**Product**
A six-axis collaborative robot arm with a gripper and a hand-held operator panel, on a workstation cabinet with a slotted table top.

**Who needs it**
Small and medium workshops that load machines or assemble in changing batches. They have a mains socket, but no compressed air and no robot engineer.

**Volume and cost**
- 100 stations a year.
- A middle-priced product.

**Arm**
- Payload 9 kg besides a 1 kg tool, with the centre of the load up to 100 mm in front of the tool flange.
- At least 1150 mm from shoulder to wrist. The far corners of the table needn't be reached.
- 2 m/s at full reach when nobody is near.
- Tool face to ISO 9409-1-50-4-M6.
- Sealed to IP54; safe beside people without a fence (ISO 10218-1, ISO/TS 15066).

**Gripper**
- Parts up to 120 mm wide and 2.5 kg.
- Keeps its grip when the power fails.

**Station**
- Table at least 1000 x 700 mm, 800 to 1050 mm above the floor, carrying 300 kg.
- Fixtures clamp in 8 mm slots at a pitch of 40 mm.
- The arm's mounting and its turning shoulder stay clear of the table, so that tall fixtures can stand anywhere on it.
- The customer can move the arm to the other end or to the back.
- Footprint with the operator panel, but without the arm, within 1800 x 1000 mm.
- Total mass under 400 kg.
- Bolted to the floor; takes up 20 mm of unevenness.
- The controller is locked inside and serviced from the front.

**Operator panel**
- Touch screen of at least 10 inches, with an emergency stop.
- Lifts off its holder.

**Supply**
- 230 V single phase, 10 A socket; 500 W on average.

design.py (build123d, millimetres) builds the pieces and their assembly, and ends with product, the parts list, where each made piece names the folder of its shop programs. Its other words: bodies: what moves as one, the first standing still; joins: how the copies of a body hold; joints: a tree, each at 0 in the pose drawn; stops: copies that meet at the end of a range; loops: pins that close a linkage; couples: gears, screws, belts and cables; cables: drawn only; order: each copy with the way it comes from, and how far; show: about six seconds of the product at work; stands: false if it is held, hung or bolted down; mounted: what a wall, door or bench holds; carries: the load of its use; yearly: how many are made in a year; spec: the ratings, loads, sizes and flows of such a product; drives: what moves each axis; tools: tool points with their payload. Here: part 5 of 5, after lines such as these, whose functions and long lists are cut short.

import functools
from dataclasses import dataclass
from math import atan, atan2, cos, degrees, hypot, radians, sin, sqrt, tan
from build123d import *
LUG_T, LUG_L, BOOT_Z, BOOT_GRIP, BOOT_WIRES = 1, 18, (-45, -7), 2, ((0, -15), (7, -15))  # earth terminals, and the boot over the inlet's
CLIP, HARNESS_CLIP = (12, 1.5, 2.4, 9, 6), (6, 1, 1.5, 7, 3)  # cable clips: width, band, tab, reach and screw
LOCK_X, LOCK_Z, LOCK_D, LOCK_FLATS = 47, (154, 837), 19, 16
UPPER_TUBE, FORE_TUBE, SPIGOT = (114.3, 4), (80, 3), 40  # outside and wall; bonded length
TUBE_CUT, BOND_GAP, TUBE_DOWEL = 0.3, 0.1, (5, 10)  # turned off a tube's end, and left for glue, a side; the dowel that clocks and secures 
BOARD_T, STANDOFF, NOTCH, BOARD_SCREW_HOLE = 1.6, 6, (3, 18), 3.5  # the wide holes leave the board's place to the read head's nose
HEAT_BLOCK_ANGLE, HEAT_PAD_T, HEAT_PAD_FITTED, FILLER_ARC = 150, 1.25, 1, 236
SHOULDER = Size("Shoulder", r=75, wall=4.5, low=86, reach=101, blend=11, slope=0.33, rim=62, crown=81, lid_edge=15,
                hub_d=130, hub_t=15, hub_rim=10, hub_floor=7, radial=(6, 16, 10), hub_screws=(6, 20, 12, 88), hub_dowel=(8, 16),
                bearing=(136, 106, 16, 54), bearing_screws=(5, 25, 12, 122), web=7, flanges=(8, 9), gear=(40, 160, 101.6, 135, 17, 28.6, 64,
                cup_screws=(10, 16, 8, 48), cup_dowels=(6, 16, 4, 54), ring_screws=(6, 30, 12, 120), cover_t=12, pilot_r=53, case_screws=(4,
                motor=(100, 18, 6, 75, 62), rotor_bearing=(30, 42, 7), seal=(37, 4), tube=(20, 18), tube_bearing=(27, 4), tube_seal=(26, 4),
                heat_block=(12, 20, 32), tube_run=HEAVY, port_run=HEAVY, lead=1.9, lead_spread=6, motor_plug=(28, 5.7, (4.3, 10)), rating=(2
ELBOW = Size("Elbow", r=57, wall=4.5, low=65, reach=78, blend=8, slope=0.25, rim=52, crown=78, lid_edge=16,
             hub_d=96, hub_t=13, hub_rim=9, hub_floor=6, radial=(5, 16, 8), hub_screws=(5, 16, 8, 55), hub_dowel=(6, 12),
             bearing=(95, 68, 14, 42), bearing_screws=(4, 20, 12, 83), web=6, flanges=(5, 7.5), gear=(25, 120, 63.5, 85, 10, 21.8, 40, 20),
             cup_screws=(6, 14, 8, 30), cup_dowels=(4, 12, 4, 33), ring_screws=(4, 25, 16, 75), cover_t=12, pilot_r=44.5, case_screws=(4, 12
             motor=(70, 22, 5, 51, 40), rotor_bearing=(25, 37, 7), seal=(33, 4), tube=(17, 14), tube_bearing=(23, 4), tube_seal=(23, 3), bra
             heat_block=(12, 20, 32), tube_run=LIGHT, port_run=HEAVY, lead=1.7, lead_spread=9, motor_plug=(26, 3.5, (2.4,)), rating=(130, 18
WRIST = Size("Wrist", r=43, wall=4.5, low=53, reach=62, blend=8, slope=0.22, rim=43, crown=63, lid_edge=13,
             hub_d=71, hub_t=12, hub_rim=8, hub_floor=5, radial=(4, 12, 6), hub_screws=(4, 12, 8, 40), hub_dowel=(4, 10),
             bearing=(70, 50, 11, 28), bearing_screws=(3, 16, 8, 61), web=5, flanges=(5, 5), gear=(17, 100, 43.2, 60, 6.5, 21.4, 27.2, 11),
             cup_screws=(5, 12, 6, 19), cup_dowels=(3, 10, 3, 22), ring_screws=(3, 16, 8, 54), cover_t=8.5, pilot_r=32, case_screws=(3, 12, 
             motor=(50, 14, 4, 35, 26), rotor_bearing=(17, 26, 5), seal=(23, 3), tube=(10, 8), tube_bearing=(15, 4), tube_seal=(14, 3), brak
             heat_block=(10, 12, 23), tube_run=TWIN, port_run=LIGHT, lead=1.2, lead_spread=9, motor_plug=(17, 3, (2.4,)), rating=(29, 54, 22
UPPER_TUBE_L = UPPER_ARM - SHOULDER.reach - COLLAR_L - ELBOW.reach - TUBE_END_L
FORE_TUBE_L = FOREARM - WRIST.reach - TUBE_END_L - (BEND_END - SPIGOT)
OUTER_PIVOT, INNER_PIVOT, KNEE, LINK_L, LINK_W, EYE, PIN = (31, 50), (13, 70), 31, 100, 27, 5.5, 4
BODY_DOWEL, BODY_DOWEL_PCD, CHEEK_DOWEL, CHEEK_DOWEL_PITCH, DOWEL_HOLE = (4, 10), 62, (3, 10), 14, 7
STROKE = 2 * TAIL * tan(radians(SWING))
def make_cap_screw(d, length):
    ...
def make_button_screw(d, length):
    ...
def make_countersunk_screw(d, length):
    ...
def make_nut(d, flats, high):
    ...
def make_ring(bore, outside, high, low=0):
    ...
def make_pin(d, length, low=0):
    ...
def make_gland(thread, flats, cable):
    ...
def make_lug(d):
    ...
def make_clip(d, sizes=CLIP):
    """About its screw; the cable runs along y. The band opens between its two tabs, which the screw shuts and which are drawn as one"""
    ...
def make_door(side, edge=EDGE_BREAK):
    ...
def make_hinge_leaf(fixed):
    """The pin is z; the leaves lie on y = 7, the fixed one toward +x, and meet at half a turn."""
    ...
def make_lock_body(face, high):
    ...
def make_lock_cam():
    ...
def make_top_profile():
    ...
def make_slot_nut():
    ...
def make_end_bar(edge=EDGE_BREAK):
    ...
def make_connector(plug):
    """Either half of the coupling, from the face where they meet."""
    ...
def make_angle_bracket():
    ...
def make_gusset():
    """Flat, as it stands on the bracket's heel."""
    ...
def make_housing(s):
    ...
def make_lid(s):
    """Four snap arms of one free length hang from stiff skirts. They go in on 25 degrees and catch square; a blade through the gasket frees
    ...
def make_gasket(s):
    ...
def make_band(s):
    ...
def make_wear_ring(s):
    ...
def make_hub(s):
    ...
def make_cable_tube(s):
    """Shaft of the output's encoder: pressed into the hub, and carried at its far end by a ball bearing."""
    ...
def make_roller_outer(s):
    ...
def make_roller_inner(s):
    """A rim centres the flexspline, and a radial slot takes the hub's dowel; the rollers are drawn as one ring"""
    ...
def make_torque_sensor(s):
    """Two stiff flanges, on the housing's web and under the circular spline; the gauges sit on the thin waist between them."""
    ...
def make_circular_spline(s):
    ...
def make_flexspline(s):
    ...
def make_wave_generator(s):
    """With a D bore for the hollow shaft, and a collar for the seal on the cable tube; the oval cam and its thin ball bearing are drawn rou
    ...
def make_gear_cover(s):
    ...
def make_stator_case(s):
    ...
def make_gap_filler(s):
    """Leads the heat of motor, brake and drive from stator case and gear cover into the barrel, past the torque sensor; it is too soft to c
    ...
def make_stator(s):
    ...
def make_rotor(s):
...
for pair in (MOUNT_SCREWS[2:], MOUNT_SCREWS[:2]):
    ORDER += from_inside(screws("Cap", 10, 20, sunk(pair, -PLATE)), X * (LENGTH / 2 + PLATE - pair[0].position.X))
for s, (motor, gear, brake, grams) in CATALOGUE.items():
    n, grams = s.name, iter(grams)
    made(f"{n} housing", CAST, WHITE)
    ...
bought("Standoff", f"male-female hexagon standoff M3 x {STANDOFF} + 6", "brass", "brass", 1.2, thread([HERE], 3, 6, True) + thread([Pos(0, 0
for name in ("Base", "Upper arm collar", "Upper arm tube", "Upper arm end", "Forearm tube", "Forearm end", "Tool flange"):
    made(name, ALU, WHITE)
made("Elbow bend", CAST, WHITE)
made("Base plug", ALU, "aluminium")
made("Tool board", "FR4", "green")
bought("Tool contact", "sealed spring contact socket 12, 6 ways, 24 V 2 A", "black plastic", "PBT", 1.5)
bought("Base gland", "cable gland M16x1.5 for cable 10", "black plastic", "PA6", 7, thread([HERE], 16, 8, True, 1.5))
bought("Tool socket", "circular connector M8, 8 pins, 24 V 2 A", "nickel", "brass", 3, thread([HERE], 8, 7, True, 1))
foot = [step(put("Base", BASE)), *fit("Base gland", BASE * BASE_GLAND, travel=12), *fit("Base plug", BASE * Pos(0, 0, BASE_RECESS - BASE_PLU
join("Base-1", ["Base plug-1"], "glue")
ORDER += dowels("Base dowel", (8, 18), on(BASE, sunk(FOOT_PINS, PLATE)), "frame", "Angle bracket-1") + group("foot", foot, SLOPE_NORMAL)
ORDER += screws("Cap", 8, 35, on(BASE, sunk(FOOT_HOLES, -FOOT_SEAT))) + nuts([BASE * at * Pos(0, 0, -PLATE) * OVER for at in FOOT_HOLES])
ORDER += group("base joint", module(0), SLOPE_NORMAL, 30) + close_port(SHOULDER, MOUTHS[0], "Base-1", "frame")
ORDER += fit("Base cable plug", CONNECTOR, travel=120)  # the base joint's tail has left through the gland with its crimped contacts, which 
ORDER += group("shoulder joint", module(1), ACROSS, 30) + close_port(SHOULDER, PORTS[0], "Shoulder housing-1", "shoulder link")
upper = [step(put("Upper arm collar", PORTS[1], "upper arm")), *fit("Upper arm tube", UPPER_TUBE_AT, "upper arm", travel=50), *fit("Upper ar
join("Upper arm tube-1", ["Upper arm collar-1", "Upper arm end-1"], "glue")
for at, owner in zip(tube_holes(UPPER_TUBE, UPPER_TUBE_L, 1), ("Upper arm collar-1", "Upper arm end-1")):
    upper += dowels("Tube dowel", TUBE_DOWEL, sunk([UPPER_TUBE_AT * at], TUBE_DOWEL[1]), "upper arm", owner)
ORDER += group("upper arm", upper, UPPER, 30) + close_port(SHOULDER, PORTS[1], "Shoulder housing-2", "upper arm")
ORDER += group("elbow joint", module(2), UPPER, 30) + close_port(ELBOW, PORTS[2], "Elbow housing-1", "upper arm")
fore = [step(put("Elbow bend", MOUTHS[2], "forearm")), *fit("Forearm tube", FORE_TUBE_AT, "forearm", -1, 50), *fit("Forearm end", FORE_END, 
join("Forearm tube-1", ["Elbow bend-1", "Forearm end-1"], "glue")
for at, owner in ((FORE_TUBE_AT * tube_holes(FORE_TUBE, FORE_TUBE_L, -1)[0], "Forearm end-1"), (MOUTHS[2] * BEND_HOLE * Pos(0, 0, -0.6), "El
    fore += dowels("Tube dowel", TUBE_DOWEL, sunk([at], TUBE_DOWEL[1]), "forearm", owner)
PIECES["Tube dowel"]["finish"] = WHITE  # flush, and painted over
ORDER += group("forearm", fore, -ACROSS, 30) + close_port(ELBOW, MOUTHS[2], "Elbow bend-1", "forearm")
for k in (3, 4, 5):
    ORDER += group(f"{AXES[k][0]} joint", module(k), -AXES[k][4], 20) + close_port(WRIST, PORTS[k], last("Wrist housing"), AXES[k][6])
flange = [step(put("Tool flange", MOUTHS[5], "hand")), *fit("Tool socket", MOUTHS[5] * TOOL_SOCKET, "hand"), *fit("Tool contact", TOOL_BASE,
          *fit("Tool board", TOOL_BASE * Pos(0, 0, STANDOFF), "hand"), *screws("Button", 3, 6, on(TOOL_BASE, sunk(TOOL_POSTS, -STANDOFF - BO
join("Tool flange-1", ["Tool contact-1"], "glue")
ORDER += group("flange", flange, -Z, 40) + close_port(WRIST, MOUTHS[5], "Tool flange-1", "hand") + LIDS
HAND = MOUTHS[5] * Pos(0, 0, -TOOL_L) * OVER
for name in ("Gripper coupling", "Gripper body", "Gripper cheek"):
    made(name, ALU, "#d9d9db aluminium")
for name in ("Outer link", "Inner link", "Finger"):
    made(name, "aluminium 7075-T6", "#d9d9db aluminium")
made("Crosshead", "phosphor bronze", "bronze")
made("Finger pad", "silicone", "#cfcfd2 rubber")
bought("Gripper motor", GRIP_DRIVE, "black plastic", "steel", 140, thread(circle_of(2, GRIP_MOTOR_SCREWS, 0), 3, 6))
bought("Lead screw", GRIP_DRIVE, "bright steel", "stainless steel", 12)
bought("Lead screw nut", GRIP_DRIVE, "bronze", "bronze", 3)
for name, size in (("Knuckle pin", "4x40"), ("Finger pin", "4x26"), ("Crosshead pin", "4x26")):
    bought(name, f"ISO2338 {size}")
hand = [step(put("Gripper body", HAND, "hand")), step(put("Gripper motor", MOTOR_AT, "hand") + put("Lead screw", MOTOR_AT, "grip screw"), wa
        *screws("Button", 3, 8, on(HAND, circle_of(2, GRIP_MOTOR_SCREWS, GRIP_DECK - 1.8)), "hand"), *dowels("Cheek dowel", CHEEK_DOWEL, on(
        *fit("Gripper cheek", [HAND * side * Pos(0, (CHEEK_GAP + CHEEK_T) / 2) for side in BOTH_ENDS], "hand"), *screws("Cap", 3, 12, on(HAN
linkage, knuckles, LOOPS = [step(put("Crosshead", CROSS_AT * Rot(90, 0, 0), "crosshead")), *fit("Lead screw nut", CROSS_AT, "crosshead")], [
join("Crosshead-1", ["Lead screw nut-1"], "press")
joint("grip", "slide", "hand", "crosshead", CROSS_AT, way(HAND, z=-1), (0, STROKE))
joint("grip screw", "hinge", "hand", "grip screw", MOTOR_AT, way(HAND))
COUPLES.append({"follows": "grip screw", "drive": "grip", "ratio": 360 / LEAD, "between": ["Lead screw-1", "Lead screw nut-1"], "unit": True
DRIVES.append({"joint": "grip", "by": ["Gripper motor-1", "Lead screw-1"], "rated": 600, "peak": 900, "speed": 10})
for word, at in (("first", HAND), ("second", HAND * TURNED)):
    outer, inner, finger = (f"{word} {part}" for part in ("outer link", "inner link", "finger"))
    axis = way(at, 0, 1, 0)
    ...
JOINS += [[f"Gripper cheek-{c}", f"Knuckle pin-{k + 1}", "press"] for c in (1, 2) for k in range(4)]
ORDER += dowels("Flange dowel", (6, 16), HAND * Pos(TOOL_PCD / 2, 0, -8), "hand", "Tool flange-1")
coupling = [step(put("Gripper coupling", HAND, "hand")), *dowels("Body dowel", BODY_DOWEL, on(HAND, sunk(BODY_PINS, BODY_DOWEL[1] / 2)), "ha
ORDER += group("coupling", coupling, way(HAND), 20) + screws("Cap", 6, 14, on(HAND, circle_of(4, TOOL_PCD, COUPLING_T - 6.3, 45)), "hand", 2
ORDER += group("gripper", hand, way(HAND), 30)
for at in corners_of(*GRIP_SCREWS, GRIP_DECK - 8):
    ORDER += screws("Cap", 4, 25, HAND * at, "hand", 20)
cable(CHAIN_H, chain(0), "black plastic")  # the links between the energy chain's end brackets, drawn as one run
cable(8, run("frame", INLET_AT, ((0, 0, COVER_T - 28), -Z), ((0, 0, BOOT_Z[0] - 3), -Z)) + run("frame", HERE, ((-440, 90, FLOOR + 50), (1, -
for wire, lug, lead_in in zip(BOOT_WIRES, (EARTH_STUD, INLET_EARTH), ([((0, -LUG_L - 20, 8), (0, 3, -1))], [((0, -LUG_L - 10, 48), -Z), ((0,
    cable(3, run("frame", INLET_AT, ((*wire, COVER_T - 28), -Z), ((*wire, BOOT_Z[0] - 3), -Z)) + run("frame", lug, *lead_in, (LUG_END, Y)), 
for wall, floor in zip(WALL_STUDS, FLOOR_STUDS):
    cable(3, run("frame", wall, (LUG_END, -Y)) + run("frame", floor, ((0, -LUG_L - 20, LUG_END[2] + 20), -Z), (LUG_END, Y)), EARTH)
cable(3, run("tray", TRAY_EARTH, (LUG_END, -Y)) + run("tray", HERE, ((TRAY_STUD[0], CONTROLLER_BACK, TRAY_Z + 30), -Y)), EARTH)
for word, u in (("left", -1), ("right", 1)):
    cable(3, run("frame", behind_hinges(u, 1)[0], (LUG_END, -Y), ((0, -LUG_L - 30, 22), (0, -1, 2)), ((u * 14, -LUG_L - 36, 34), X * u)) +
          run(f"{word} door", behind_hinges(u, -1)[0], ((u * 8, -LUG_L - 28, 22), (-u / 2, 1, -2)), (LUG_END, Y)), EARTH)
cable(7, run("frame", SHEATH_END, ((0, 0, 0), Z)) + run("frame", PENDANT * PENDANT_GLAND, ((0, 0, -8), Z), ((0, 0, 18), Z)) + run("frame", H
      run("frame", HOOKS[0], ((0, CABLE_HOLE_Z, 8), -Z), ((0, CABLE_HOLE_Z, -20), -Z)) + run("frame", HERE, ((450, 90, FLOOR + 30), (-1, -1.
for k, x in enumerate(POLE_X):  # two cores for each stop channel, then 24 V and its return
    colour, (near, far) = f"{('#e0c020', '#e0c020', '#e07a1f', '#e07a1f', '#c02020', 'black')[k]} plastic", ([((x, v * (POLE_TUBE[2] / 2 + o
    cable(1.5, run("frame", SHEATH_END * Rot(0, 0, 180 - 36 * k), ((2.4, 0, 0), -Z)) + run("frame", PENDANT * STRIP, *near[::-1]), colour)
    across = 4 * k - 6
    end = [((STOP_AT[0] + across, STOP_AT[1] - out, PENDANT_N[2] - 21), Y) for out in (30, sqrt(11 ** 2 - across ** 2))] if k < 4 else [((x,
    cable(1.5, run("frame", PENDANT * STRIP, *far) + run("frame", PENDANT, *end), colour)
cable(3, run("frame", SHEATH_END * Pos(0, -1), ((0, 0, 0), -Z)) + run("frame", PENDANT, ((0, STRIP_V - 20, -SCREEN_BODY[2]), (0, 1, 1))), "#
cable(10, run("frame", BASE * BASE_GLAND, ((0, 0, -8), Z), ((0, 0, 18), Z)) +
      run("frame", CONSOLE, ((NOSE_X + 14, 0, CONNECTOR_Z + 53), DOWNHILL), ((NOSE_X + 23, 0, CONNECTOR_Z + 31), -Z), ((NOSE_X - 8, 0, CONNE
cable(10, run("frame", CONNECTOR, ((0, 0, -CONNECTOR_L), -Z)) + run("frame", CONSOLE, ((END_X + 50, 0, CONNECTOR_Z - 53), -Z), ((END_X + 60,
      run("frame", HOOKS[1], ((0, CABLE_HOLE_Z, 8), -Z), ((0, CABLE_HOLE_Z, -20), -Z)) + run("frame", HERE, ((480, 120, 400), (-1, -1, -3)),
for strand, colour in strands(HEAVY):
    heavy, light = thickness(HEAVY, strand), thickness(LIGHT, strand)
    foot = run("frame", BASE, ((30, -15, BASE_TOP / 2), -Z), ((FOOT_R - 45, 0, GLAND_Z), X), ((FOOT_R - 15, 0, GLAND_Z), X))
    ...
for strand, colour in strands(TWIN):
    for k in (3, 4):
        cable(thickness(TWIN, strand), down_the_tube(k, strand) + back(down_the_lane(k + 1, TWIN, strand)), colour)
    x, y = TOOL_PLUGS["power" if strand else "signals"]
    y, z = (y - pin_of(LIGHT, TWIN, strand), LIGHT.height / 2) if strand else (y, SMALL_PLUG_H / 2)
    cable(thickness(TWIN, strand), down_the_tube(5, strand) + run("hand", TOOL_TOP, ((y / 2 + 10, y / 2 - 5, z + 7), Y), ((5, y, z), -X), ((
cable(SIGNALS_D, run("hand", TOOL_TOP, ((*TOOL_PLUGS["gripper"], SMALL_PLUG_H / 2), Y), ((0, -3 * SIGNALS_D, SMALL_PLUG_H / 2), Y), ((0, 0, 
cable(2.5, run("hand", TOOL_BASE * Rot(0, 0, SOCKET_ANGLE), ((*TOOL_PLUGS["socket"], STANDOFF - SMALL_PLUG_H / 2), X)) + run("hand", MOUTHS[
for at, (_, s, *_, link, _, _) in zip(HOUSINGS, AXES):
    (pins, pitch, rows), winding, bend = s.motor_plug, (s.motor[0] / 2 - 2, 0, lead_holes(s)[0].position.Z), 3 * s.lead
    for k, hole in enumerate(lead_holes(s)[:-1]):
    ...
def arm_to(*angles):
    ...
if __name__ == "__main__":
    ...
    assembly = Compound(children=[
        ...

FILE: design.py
        *copies("Slot lock body", make_lock_body(27, 3)),  # Slot lock body
        *copies("Lock nut", make_nut(LOCK_D, 22, 3)),  # Lock nut
        *copies("Slot lock cam", make_lock_cam()),  # Slot lock cam
        *copies("Key lock body", make_lock_body(30, 5)),  # Key lock body
        *copies("Key lock cam", make_lock_cam()),  # Key lock cam
        *copies("Hinge frame leaf", make_hinge_leaf(True)),  # Hinge frame leaf
        *copies("Hinge door leaf", make_hinge_leaf(False)),  # Hinge door leaf
        *copies("Earth lock washer M5", make_ring(5.3, 10, LUG_T)),  # Earth lock washer M5
        *copies("Earth lug M5", make_lug(5)),  # Earth lug M5
        *copies("Washer M5", make_ring(5.3, 10, 1)),  # Washer M5
        *copies("Right door", make_door(1)),  # Right door
        *copies("Slot nut", make_slot_nut()),  # Slot nut
        *copies("Top profile", make_top_profile()),  # Top profile
        *copies("End bar", make_end_bar()),  # End bar
        *copies("Angle bracket", make_angle_bracket()),  # Angle bracket
        *copies("Gusset", make_gusset()),  # Gusset
        *copies("Base", make_base()),  # Base
        *copies("Base gland", make_gland(16, 19, 10)),  # Base gland
        *copies("Base plug", make_base_plug()),  # Base plug
        *copies("Base dowel", make_pin(8, 18)),  # Base dowel
        *copies("Base cable plug", make_connector(True)),  # Base cable plug
        *copies("Shoulder housing", make_housing(SHOULDER)),  # Shoulder housing
        *copies("Shoulder torque sensor", make_torque_sensor(SHOULDER)),  # Shoulder torque sensor
        *copies("Shoulder roller bearing outer ring", make_roller_outer(SHOULDER)),  # Shoulder roller bearing outer ring
        *copies("Shoulder roller bearing inner ring", make_roller_inner(SHOULDER)),  # Shoulder roller bearing inner ring
        *copies("Shoulder cup dowel", make_pin(*SHOULDER.cup_dowels[:2])),  # Shoulder cup dowel
        *copies("Shoulder flexspline", make_flexspline(SHOULDER)),  # Shoulder flexspline
        *copies("Shoulder circular spline", make_circular_spline(SHOULDER)),  # Shoulder circular spline
        *copies("Shoulder rotor shaft", make_rotor_shaft(SHOULDER)),  # Shoulder rotor shaft
        *copies("Shoulder rotor", make_rotor(SHOULDER)),  # Shoulder rotor
        *copies("Shoulder ball bearing inner ring", make_ball_ring(SHOULDER.rotor_bearing, False)),  # Shoulder ball bearing inner ring
        *copies("Shoulder ball bearing outer ring", make_ball_ring(SHOULDER.rotor_bearing, True)),  # Shoulder ball bearing outer ring
        *copies("Shoulder gear cover", make_gear_cover(SHOULDER)),  # Shoulder gear cover
        *copies("Shoulder lip seal", make_lip_seal(SHOULDER.rotor_bearing[0], SHOULDER.seal)),  # Shoulder lip seal
        *copies("Shoulder tube seal", make_lip_seal(SHOULDER.tube[0], SHOULDER.tube_seal)),  # Shoulder tube seal
        *copies("Shoulder wave generator", make_wave_generator(SHOULDER)),  # Shoulder wave generator
        *copies("Shoulder stator case", make_stator_case(SHOULDER)),  # Shoulder stator case
        *copies("Shoulder shim", make_shim(SHOULDER)),  # Shoulder shim
        *copies("Shoulder stator", make_stator(SHOULDER)),  # Shoulder stator
        *copies("Shoulder lead sleeve", make_lead_sleeve(SHOULDER)),  # Shoulder lead sleeve
        *copies("Shoulder gap filler", make_gap_filler(SHOULDER)),  # Shoulder gap filler
        *copies("Shoulder brake body", make_brake_body(SHOULDER)),  # Shoulder brake body
        *copies("Shoulder brake disc", make_brake_disc(SHOULDER)),  # Shoulder brake disc
        *copies("Shoulder motor encoder ring", make_motor_encoder_ring(SHOULDER)),  # Shoulder motor encoder ring
        *copies("Standoff", make_standoff(STANDOFF)),  # Standoff
        *copies("Shoulder encoder carrier", make_encoder_carrier(SHOULDER)),  # Shoulder encoder carrier
        *copies("Shoulder tube bearing outer ring", make_ball_ring(tube_bearing_of(SHOULDER), True)),  # Shoulder tube bearing outer ring
        *copies("Shoulder tube bearing inner ring", make_ball_ring(tube_bearing_of(SHOULDER), False)),  # Shoulder tube bearing inner ring
        *copies("Shoulder heat block", make_heat_block(SHOULDER)),  # Shoulder heat block
        *copies("Shoulder heat pad", make_heat_block(SHOULDER, HEAT_PAD_T)),  # Shoulder heat pad
        *copies("Shoulder hub", make_hub(SHOULDER)),  # Shoulder hub
        *copies("Shoulder hub dowel", make_pin(*SHOULDER.hub_dowel)),  # Shoulder hub dowel
        *copies("Shoulder cable tube", make_cable_tube(SHOULDER)),  # Shoulder cable tube
        *copies("Shoulder harness sleeve", make_harness_sleeve(SHOULDER)),  # Shoulder harness sleeve
        *copies("Shoulder harness clip", make_clip(sleeved(SHOULDER), HARNESS_CLIP)),  # Shoulder harness clip
        *copies("Shoulder output encoder ring", make_output_encoder_ring(SHOULDER)),  # Shoulder output encoder ring
        *copies("Shoulder drive board", make_drive_board(SHOULDER)),  # Shoulder drive board
        *copies("Shoulder encoder read head", make_encoder_read_head(SHOULDER)),  # Shoulder encoder read head
        *copies("Shoulder board grommet", make_board_grommet(SHOULDER)),  # Shoulder board grommet
        *copies("Shoulder wear ring", make_wear_ring(SHOULDER)),  # Shoulder wear ring
        *copies("Shoulder gasket", make_gasket(SHOULDER)),  # Shoulder gasket
        *copies("Shoulder lid", make_lid(SHOULDER)),  # Shoulder lid
        *copies("Shoulder band", make_band(SHOULDER)),  # Shoulder band
        *copies("Upper arm collar", make_upper_arm_collar()),  # Upper arm collar
        *copies("Upper arm tube", make_tube(UPPER_TUBE, UPPER_TUBE_L, 1)),  # Upper arm tube
        *copies("Upper arm end", make_upper_arm_end()),  # Upper arm end
        *copies("Tube dowel", make_pin(*TUBE_DOWEL)),  # Tube dowel
        *copies("Elbow housing", make_housing(ELBOW)),  # Elbow housing
        *copies("Elbow torque sensor", make_torque_sensor(ELBOW)),  # Elbow torque sensor
        *copies("Elbow roller bearing outer ring", make_roller_outer(ELBOW)),  # Elbow roller bearing outer ring
        *copies("Elbow roller bearing inner ring", make_roller_inner(ELBOW)),  # Elbow roller bearing inner ring
        *copies("Elbow cup dowel", make_pin(*ELBOW.cup_dowels[:2])),  # Elbow cup dowel
        *copies("Elbow flexspline", make_flexspline(ELBOW)),  # Elbow flexspline
        *copies("Elbow circular spline", make_circular_spline(ELBOW)),  # Elbow circular spline
        *copies("Elbow rotor shaft", make_rotor_shaft(ELBOW)),  # Elbow rotor shaft
        *copies("Elbow rotor", make_rotor(ELBOW)),  # Elbow rotor
        *copies("Elbow ball bearing inner ring", make_ball_ring(ELBOW.rotor_bearing, False)),  # Elbow ball bearing inner ring
        *copies("Elbow ball bearing outer ring", make_ball_ring(ELBOW.rotor_bearing, True)),  # Elbow ball bearing outer ring
        *copies("Elbow gear cover", make_gear_cover(ELBOW)),  # Elbow gear cover
        *copies("Elbow lip seal", make_lip_seal(ELBOW.rotor_bearing[0], ELBOW.seal)),  # Elbow lip seal
        *copies("Elbow tube seal", make_lip_seal(ELBOW.tube[0], ELBOW.tube_seal)),  # Elbow tube seal
        *copies("Elbow wave generator", make_wave_generator(ELBOW)),  # Elbow wave generator
        *copies("Elbow stator case", make_stator_case(ELBOW)),  # Elbow stator case
        *copies("Elbow shim", make_shim(ELBOW)),  # Elbow shim
        *copies("Elbow stator", make_stator(ELBOW)),  # Elbow stator
        *copies("Elbow lead sleeve", make_lead_sleeve(ELBOW)),  # Elbow lead sleeve
        *copies("Elbow gap filler", make_gap_filler(ELBOW)),  # Elbow gap filler
        *copies("Elbow brake body", make_brake_body(ELBOW)),  # Elbow brake body
        *copies("Elbow brake disc", make_brake_disc(ELBOW)),  # Elbow brake disc
        *copies("Elbow motor encoder ring", make_motor_encoder_ring(ELBOW)),  # Elbow motor encoder ring
        *copies("Elbow encoder carrier", make_encoder_carrier(ELBOW)),  # Elbow encoder carrier
        *copies("Elbow tube bearing outer ring", make_ball_ring(tube_bearing_of(ELBOW), True)),  # Elbow tube bearing outer ring
        *copies("Elbow tube bearing inner ring", make_ball_ring(tube_bearing_of(ELBOW), False)),  # Elbow tube bearing inner ring
        *copies("Elbow heat block", make_heat_block(ELBOW)),  # Elbow heat block
        *copies("Elbow heat pad", make_heat_block(ELBOW, HEAT_PAD_T)),  # Elbow heat pad
        *copies("Elbow hub", make_hub(ELBOW)),  # Elbow hub
        *copies("Elbow hub dowel", make_pin(*ELBOW.hub_dowel)),  # Elbow hub dowel
        *copies("Elbow cable tube", make_cable_tube(ELBOW)),  # Elbow cable tube
        *copies("Elbow harness sleeve", make_harness_sleeve(ELBOW)),  # Elbow harness sleeve
        *copies("Elbow harness clip", make_clip(sleeved(ELBOW), HARNESS_CLIP)),  # Elbow harness clip
        *copies("Elbow output encoder ring", make_output_encoder_ring(ELBOW)),  # Elbow output encoder ring
        *copies("Elbow drive board", make_drive_board(ELBOW)),  # Elbow drive board
        *copies("Elbow encoder read head", make_encoder_read_head(ELBOW)),  # Elbow encoder read head
        *copies("Elbow board grommet", make_board_grommet(ELBOW)),  # Elbow board grommet
        *copies("Elbow wear ring", make_wear_ring(ELBOW)),  # Elbow wear ring
        *copies("Elbow gasket", make_gasket(ELBOW)),  # Elbow gasket
        *copies("Elbow lid", make_lid(ELBOW)),  # Elbow lid
        *copies("Elbow band", make_band(ELBOW)),  # Elbow band
        *copies("Elbow bend", make_elbow_bend()),  # Elbow bend
        *copies("Forearm tube", make_tube(FORE_TUBE, FORE_TUBE_L, -1, socket=True)),  # Forearm tube
        *copies("Forearm end", make_forearm_end()),  # Forearm end
        *copies("Wrist housing", make_housing(WRIST)),  # Wrist housing
        *copies("Wrist torque sensor", make_torque_sensor(WRIST)),  # Wrist torque sensor
        *copies("Wrist roller bearing outer ring", make_roller_outer(WRIST)),  # Wrist roller bearing outer ring
        *copies("Wrist roller bearing inner ring", make_roller_inner(WRIST)),  # Wrist roller bearing inner ring
        *copies("Wrist cup dowel", make_pin(*WRIST.cup_dowels[:2])),  # Wrist cup dowel
        *copies("Wrist flexspline", make_flexspline(WRIST)),  # Wrist flexspline
        *copies("Wrist circular spline", make_circular_spline(WRIST)),  # Wrist circular spline
        *copies("Wrist rotor shaft", make_rotor_shaft(WRIST)),  # Wrist rotor shaft
        *copies("Wrist rotor", make_rotor(WRIST)),  # Wrist rotor
        *copies("Wrist ball bearing inner ring", make_ball_ring(WRIST.rotor_bearing, False)),  # Wrist ball bearing inner ring
        *copies("Wrist ball bearing outer ring", make_ball_ring(WRIST.rotor_bearing, True)),  # Wrist ball bearing outer ring
        *copies("Wrist gear cover", make_gear_cover(WRIST)),  # Wrist gear cover
        *copies("Wrist lip seal", make_lip_seal(WRIST.rotor_bearing[0], WRIST.seal)),  # Wrist lip seal
        *copies("Wrist tube seal", make_lip_seal(WRIST.tube[0], WRIST.tube_seal)),  # Wrist tube seal
        *copies("Wrist wave generator", make_wave_generator(WRIST)),  # Wrist wave generator
        *copies("Wrist stator case", make_stator_case(WRIST)),  # Wrist stator case
        *copies("Wrist shim", make_shim(WRIST)),  # Wrist shim
        *copies("Wrist stator", make_stator(WRIST)),  # Wrist stator
        *copies("Wrist lead sleeve", make_lead_sleeve(WRIST)),  # Wrist lead sleeve
        *copies("Wrist gap filler", make_gap_filler(WRIST)),  # Wrist gap filler
        *copies("Wrist brake body", make_brake_body(WRIST)),  # Wrist brake body
        *copies("Wrist brake disc", make_brake_disc(WRIST)),  # Wrist brake disc
        *copies("Wrist motor encoder ring", make_motor_encoder_ring(WRIST)),  # Wrist motor encoder ring
        *copies("Wrist encoder carrier", make_encoder_carrier(WRIST)),  # Wrist encoder carrier
        *copies("Wrist tube bearing outer ring", make_ball_ring(tube_bearing_of(WRIST), True)),  # Wrist tube bearing outer ring
        *copies("Wrist tube bearing inner ring", make_ball_ring(tube_bearing_of(WRIST), False)),  # Wrist tube bearing inner ring
        *copies("Wrist heat block", make_heat_block(WRIST)),  # Wrist heat block
        *copies("Wrist heat pad", make_heat_block(WRIST, HEAT_PAD_T)),  # Wrist heat pad
        *copies("Wrist hub", make_hub(WRIST)),  # Wrist hub
        *copies("Wrist hub dowel", make_pin(*WRIST.hub_dowel)),  # Wrist hub dowel
        *copies("Wrist cable tube", make_cable_tube(WRIST)),  # Wrist cable tube
        *copies("Wrist harness sleeve", make_harness_sleeve(WRIST)),  # Wrist harness sleeve
        *copies("Wrist harness clip", make_clip(sleeved(WRIST), HARNESS_CLIP)),  # Wrist harness clip
        *copies("Wrist output encoder ring", make_output_encoder_ring(WRIST)),  # Wrist output encoder ring
        *copies("Wrist drive board", make_drive_board(WRIST)),  # Wrist drive board
        *copies("Wrist encoder read head", make_encoder_read_head(WRIST)),  # Wrist encoder read head
        *copies("Wrist board grommet", make_board_grommet(WRIST)),  # Wrist board grommet
        *copies("Wrist wear ring", make_wear_ring(WRIST)),  # Wrist wear ring
        *copies("Wrist gasket", make_gasket(WRIST)),  # Wrist gasket
        *copies("Wrist lid", make_lid(WRIST)),  # Wrist lid
        *copies("Wrist band", make_band(WRIST)),  # Wrist band
        *copies("Tool flange", make_tool_flange()),  # Tool flange
        *copies("Tool socket", make_tool_socket()),  # Tool socket
        *copies("Tool contact", make_tool_contact()),  # Tool contact
        *copies("Tool board", make_tool_board()),  # Tool board
        *copies("Gripper body", make_gripper_body()),  # Gripper body
        *copies("Gripper motor", make_grip_motor()),  # Gripper motor
        *copies("Lead screw", make_lead_screw()),  # Lead screw
        *copies("Cheek dowel", make_pin(*CHEEK_DOWEL)),  # Cheek dowel
        *copies("Gripper cheek", make_cheek()),  # Gripper cheek
        *copies("Crosshead", make_crosshead()),  # Crosshead
        *copies("Lead screw nut", make_lead_screw_nut()),  # Lead screw nut
        *copies("Outer link", make_outer_link()),  # Outer link
        *copies("Crosshead pin", make_pin(PIN, 26)),  # Crosshead pin
        *copies("Finger", make_finger()),  # Finger
        *copies("Finger pin", make_pin(PIN, 26)),  # Finger pin
        *copies("Inner link", make_inner_link()),  # Inner link
        *copies("Finger pad", make_finger_pad()),  # Finger pad
        *copies("Knuckle pin", make_pin(PIN, 40)),  # Knuckle pin
        *copies("Flange dowel", make_pin(6, 16)),  # Flange dowel
        *copies("Gripper coupling", make_coupling()),  # Gripper coupling
        *copies("Body dowel", make_pin(*BODY_DOWEL)),  # Body dowel
        *copies("Cap screw M8x20, thread lock", make_cap_screw(8, 20)),  # Cap screw M8x20, thread lock
        *copies("Button screw M6x12", make_button_screw(6, 12)),  # Button screw M6x12
        *copies("Button screw M4x12, thread lock", make_button_screw(4, 12)),  # Button screw M4x12, thread lock
        *copies("Button screw M6x12, thread lock", make_button_screw(6, 12)),  # Button screw M6x12, thread lock
        *copies("Button screw M4x10", make_button_screw(4, 10)),  # Button screw M4x10
        *copies("Button screw M4x6, thread lock", make_button_screw(4, 6)),  # Button screw M4x6, thread lock
        *copies("Button screw M4x8, thread lock", make_button_screw(4, 8)),  # Button screw M4x8, thread lock
        *copies("Cap screw M10x25, thread lock", make_cap_screw(10, 25)),  # Cap screw M10x25, thread lock
        *copies("Button screw M6x10, thread lock", make_button_screw(6, 10)),  # Button screw M6x10, thread lock
        *copies("Button screw M5x8, thread lock", make_button_screw(5, 8)),  # Button screw M5x8, thread lock
        *copies("Button screw M8x25, thread lock", make_button_screw(8, 25)),  # Button screw M8x25, thread lock
        *copies("Button screw M5x10, thread lock", make_button_screw(5, 10)),  # Button screw M5x10, thread lock
        *copies("Countersunk screw M4x8, thread lock", make_countersunk_screw(4, 8)),  # Countersunk screw M4x8, thread lock
        *copies("Button screw M3x8, thread lock", make_button_screw(3, 8)),  # Button screw M3x8, thread lock
        *copies("Button screw M4x8", make_button_screw(4, 8)),  # Button screw M4x8
        *copies("Button screw M5x10", make_button_screw(5, 10)),  # Button screw M5x10
        *copies("Cap screw M5x12", make_cap_screw(5, 12)),  # Cap screw M5x12
        *copies("Cap screw M5x12, thread lock", make_cap_screw(5, 12)),  # Cap screw M5x12, thread lock
        *copies("Button screw M6x16, thread lock", make_button_screw(6, 16)),  # Button screw M6x16, thread lock
        *copies("Cap screw M10x20, thread lock", make_cap_screw(10, 20)),  # Cap screw M10x20, thread lock
        *copies("Cap screw M8x35, thread lock", make_cap_screw(8, 35)),  # Cap screw M8x35, thread lock
        *copies("Cap screw M5x25, thread lock", make_cap_screw(5, 25)),  # Cap screw M5x25, thread lock
        *copies("Cap screw M10x16 12.9, thread lock", make_cap_screw(10, 16)),  # Cap screw M10x16 12.9, thread lock
        *copies("Cap screw M6x14 12.9, thread lock", make_cap_screw(6, 14)),  # Cap screw M6x14 12.9, thread lock
        *copies("Cap screw M5x12 12.9, thread lock", make_cap_screw(5, 12)),  # Cap screw M5x12 12.9, thread lock
        *copies("Cap screw M3x20, thread lock", make_cap_screw(3, 20)),  # Cap screw M3x20, thread lock
        *copies("Cap screw M3x25, thread lock", make_cap_screw(3, 25)),  # Cap screw M3x25, thread lock
        *copies("Button screw M2.5x10, thread lock", make_button_screw(2.5, 10)),  # Button screw M2.5x10, thread lock
        *copies("Cap screw M6x30, thread lock", make_cap_screw(6, 30)),  # Cap screw M6x30, thread lock
        *copies("Cap screw M4x12, thread lock", make_cap_screw(4, 12)),  # Cap screw M4x12, thread lock
        *copies("Cap screw M3x12, thread lock", make_cap_screw(3, 12)),  # Cap screw M3x12, thread lock

        *copies("Cap screw M6x20, thread lock", make_cap_screw(6, 20)),  # Cap screw M6x20, thread lock
        *copies("Button screw M3x6, thread lock", make_button_screw(3, 6)),  # Button screw M3x6, thread lock
        *copies("Countersunk screw M6x16, thread lock", make_countersunk_screw(6, 16)),  # Countersunk screw M6x16, thread lock
        *copies("Cap screw M4x20, thread lock", make_cap_screw(4, 20)),  # Cap screw M4x20, thread lock
        *copies("Cap screw M6x14, thread lock", make_cap_screw(6, 14)),  # Cap screw M6x14, thread lock
        *copies("Cap screw M4x25, thread lock", make_cap_screw(4, 25)),  # Cap screw M4x25, thread lock
        *copies("Cap screw M5x16, thread lock", make_cap_screw(5, 16)),  # Cap screw M5x16, thread lock
        *copies("Countersunk screw M5x16, thread lock", make_countersunk_screw(5, 16)),  # Countersunk screw M5x16, thread lock
        *copies("Cap screw M3x16, thread lock", make_cap_screw(3, 16)),  # Cap screw M3x16, thread lock
        *copies("Countersunk screw M4x12, thread lock", make_countersunk_screw(4, 12)),  # Countersunk screw M4x12, thread lock
    ])

product = {
    "name": "Collaborative robot arm with gripper on a workstation cabinet",
    "yearly": 100,
    "pieces": PIECES,
    "bodies": BODIES,
    "joins": JOINS,
    "joints": JOINTS,
    "stops": STOPS,
    "loops": LOOPS,
    "couples": COUPLES,
    "drives": DRIVES,
    "tools": [{"on": "Tool flange-1", "at": point(HAND), "payload_kg": 9}],  # the arm carries 10 kg with the gripper; the jaws press with 50 N each, for parts of 2.5 kg
    "cables": CABLES,
    "order": ORDER,
    "carries": [{"on": profiles, "newtons": 3000}],
    "mounted": [f"Foot plate-{k + 1}" for k in range(4)],  # anchored to the floor
    "stands": False,
    "show": [arm_to(3, -7, -4, -12, -2, -2), {"move": {"grip": 0.7 * STROKE}, "seconds": 0.6}, arm_to(2, 9, 0, 9, -2, -22), arm_to(20, 26, -16, 4, -13, -82),
             arm_to(30, 12, -26, -27, -18, -92), {"move": {"grip": 0}, "seconds": 0.6}, arm_to(0, 0, 0, 0, 0, 0)],
    "spec": {"grams": 353600, "volts": 230, "watts": 500, "mates": [["Tool flange-1", "PCD 50"]]},
}
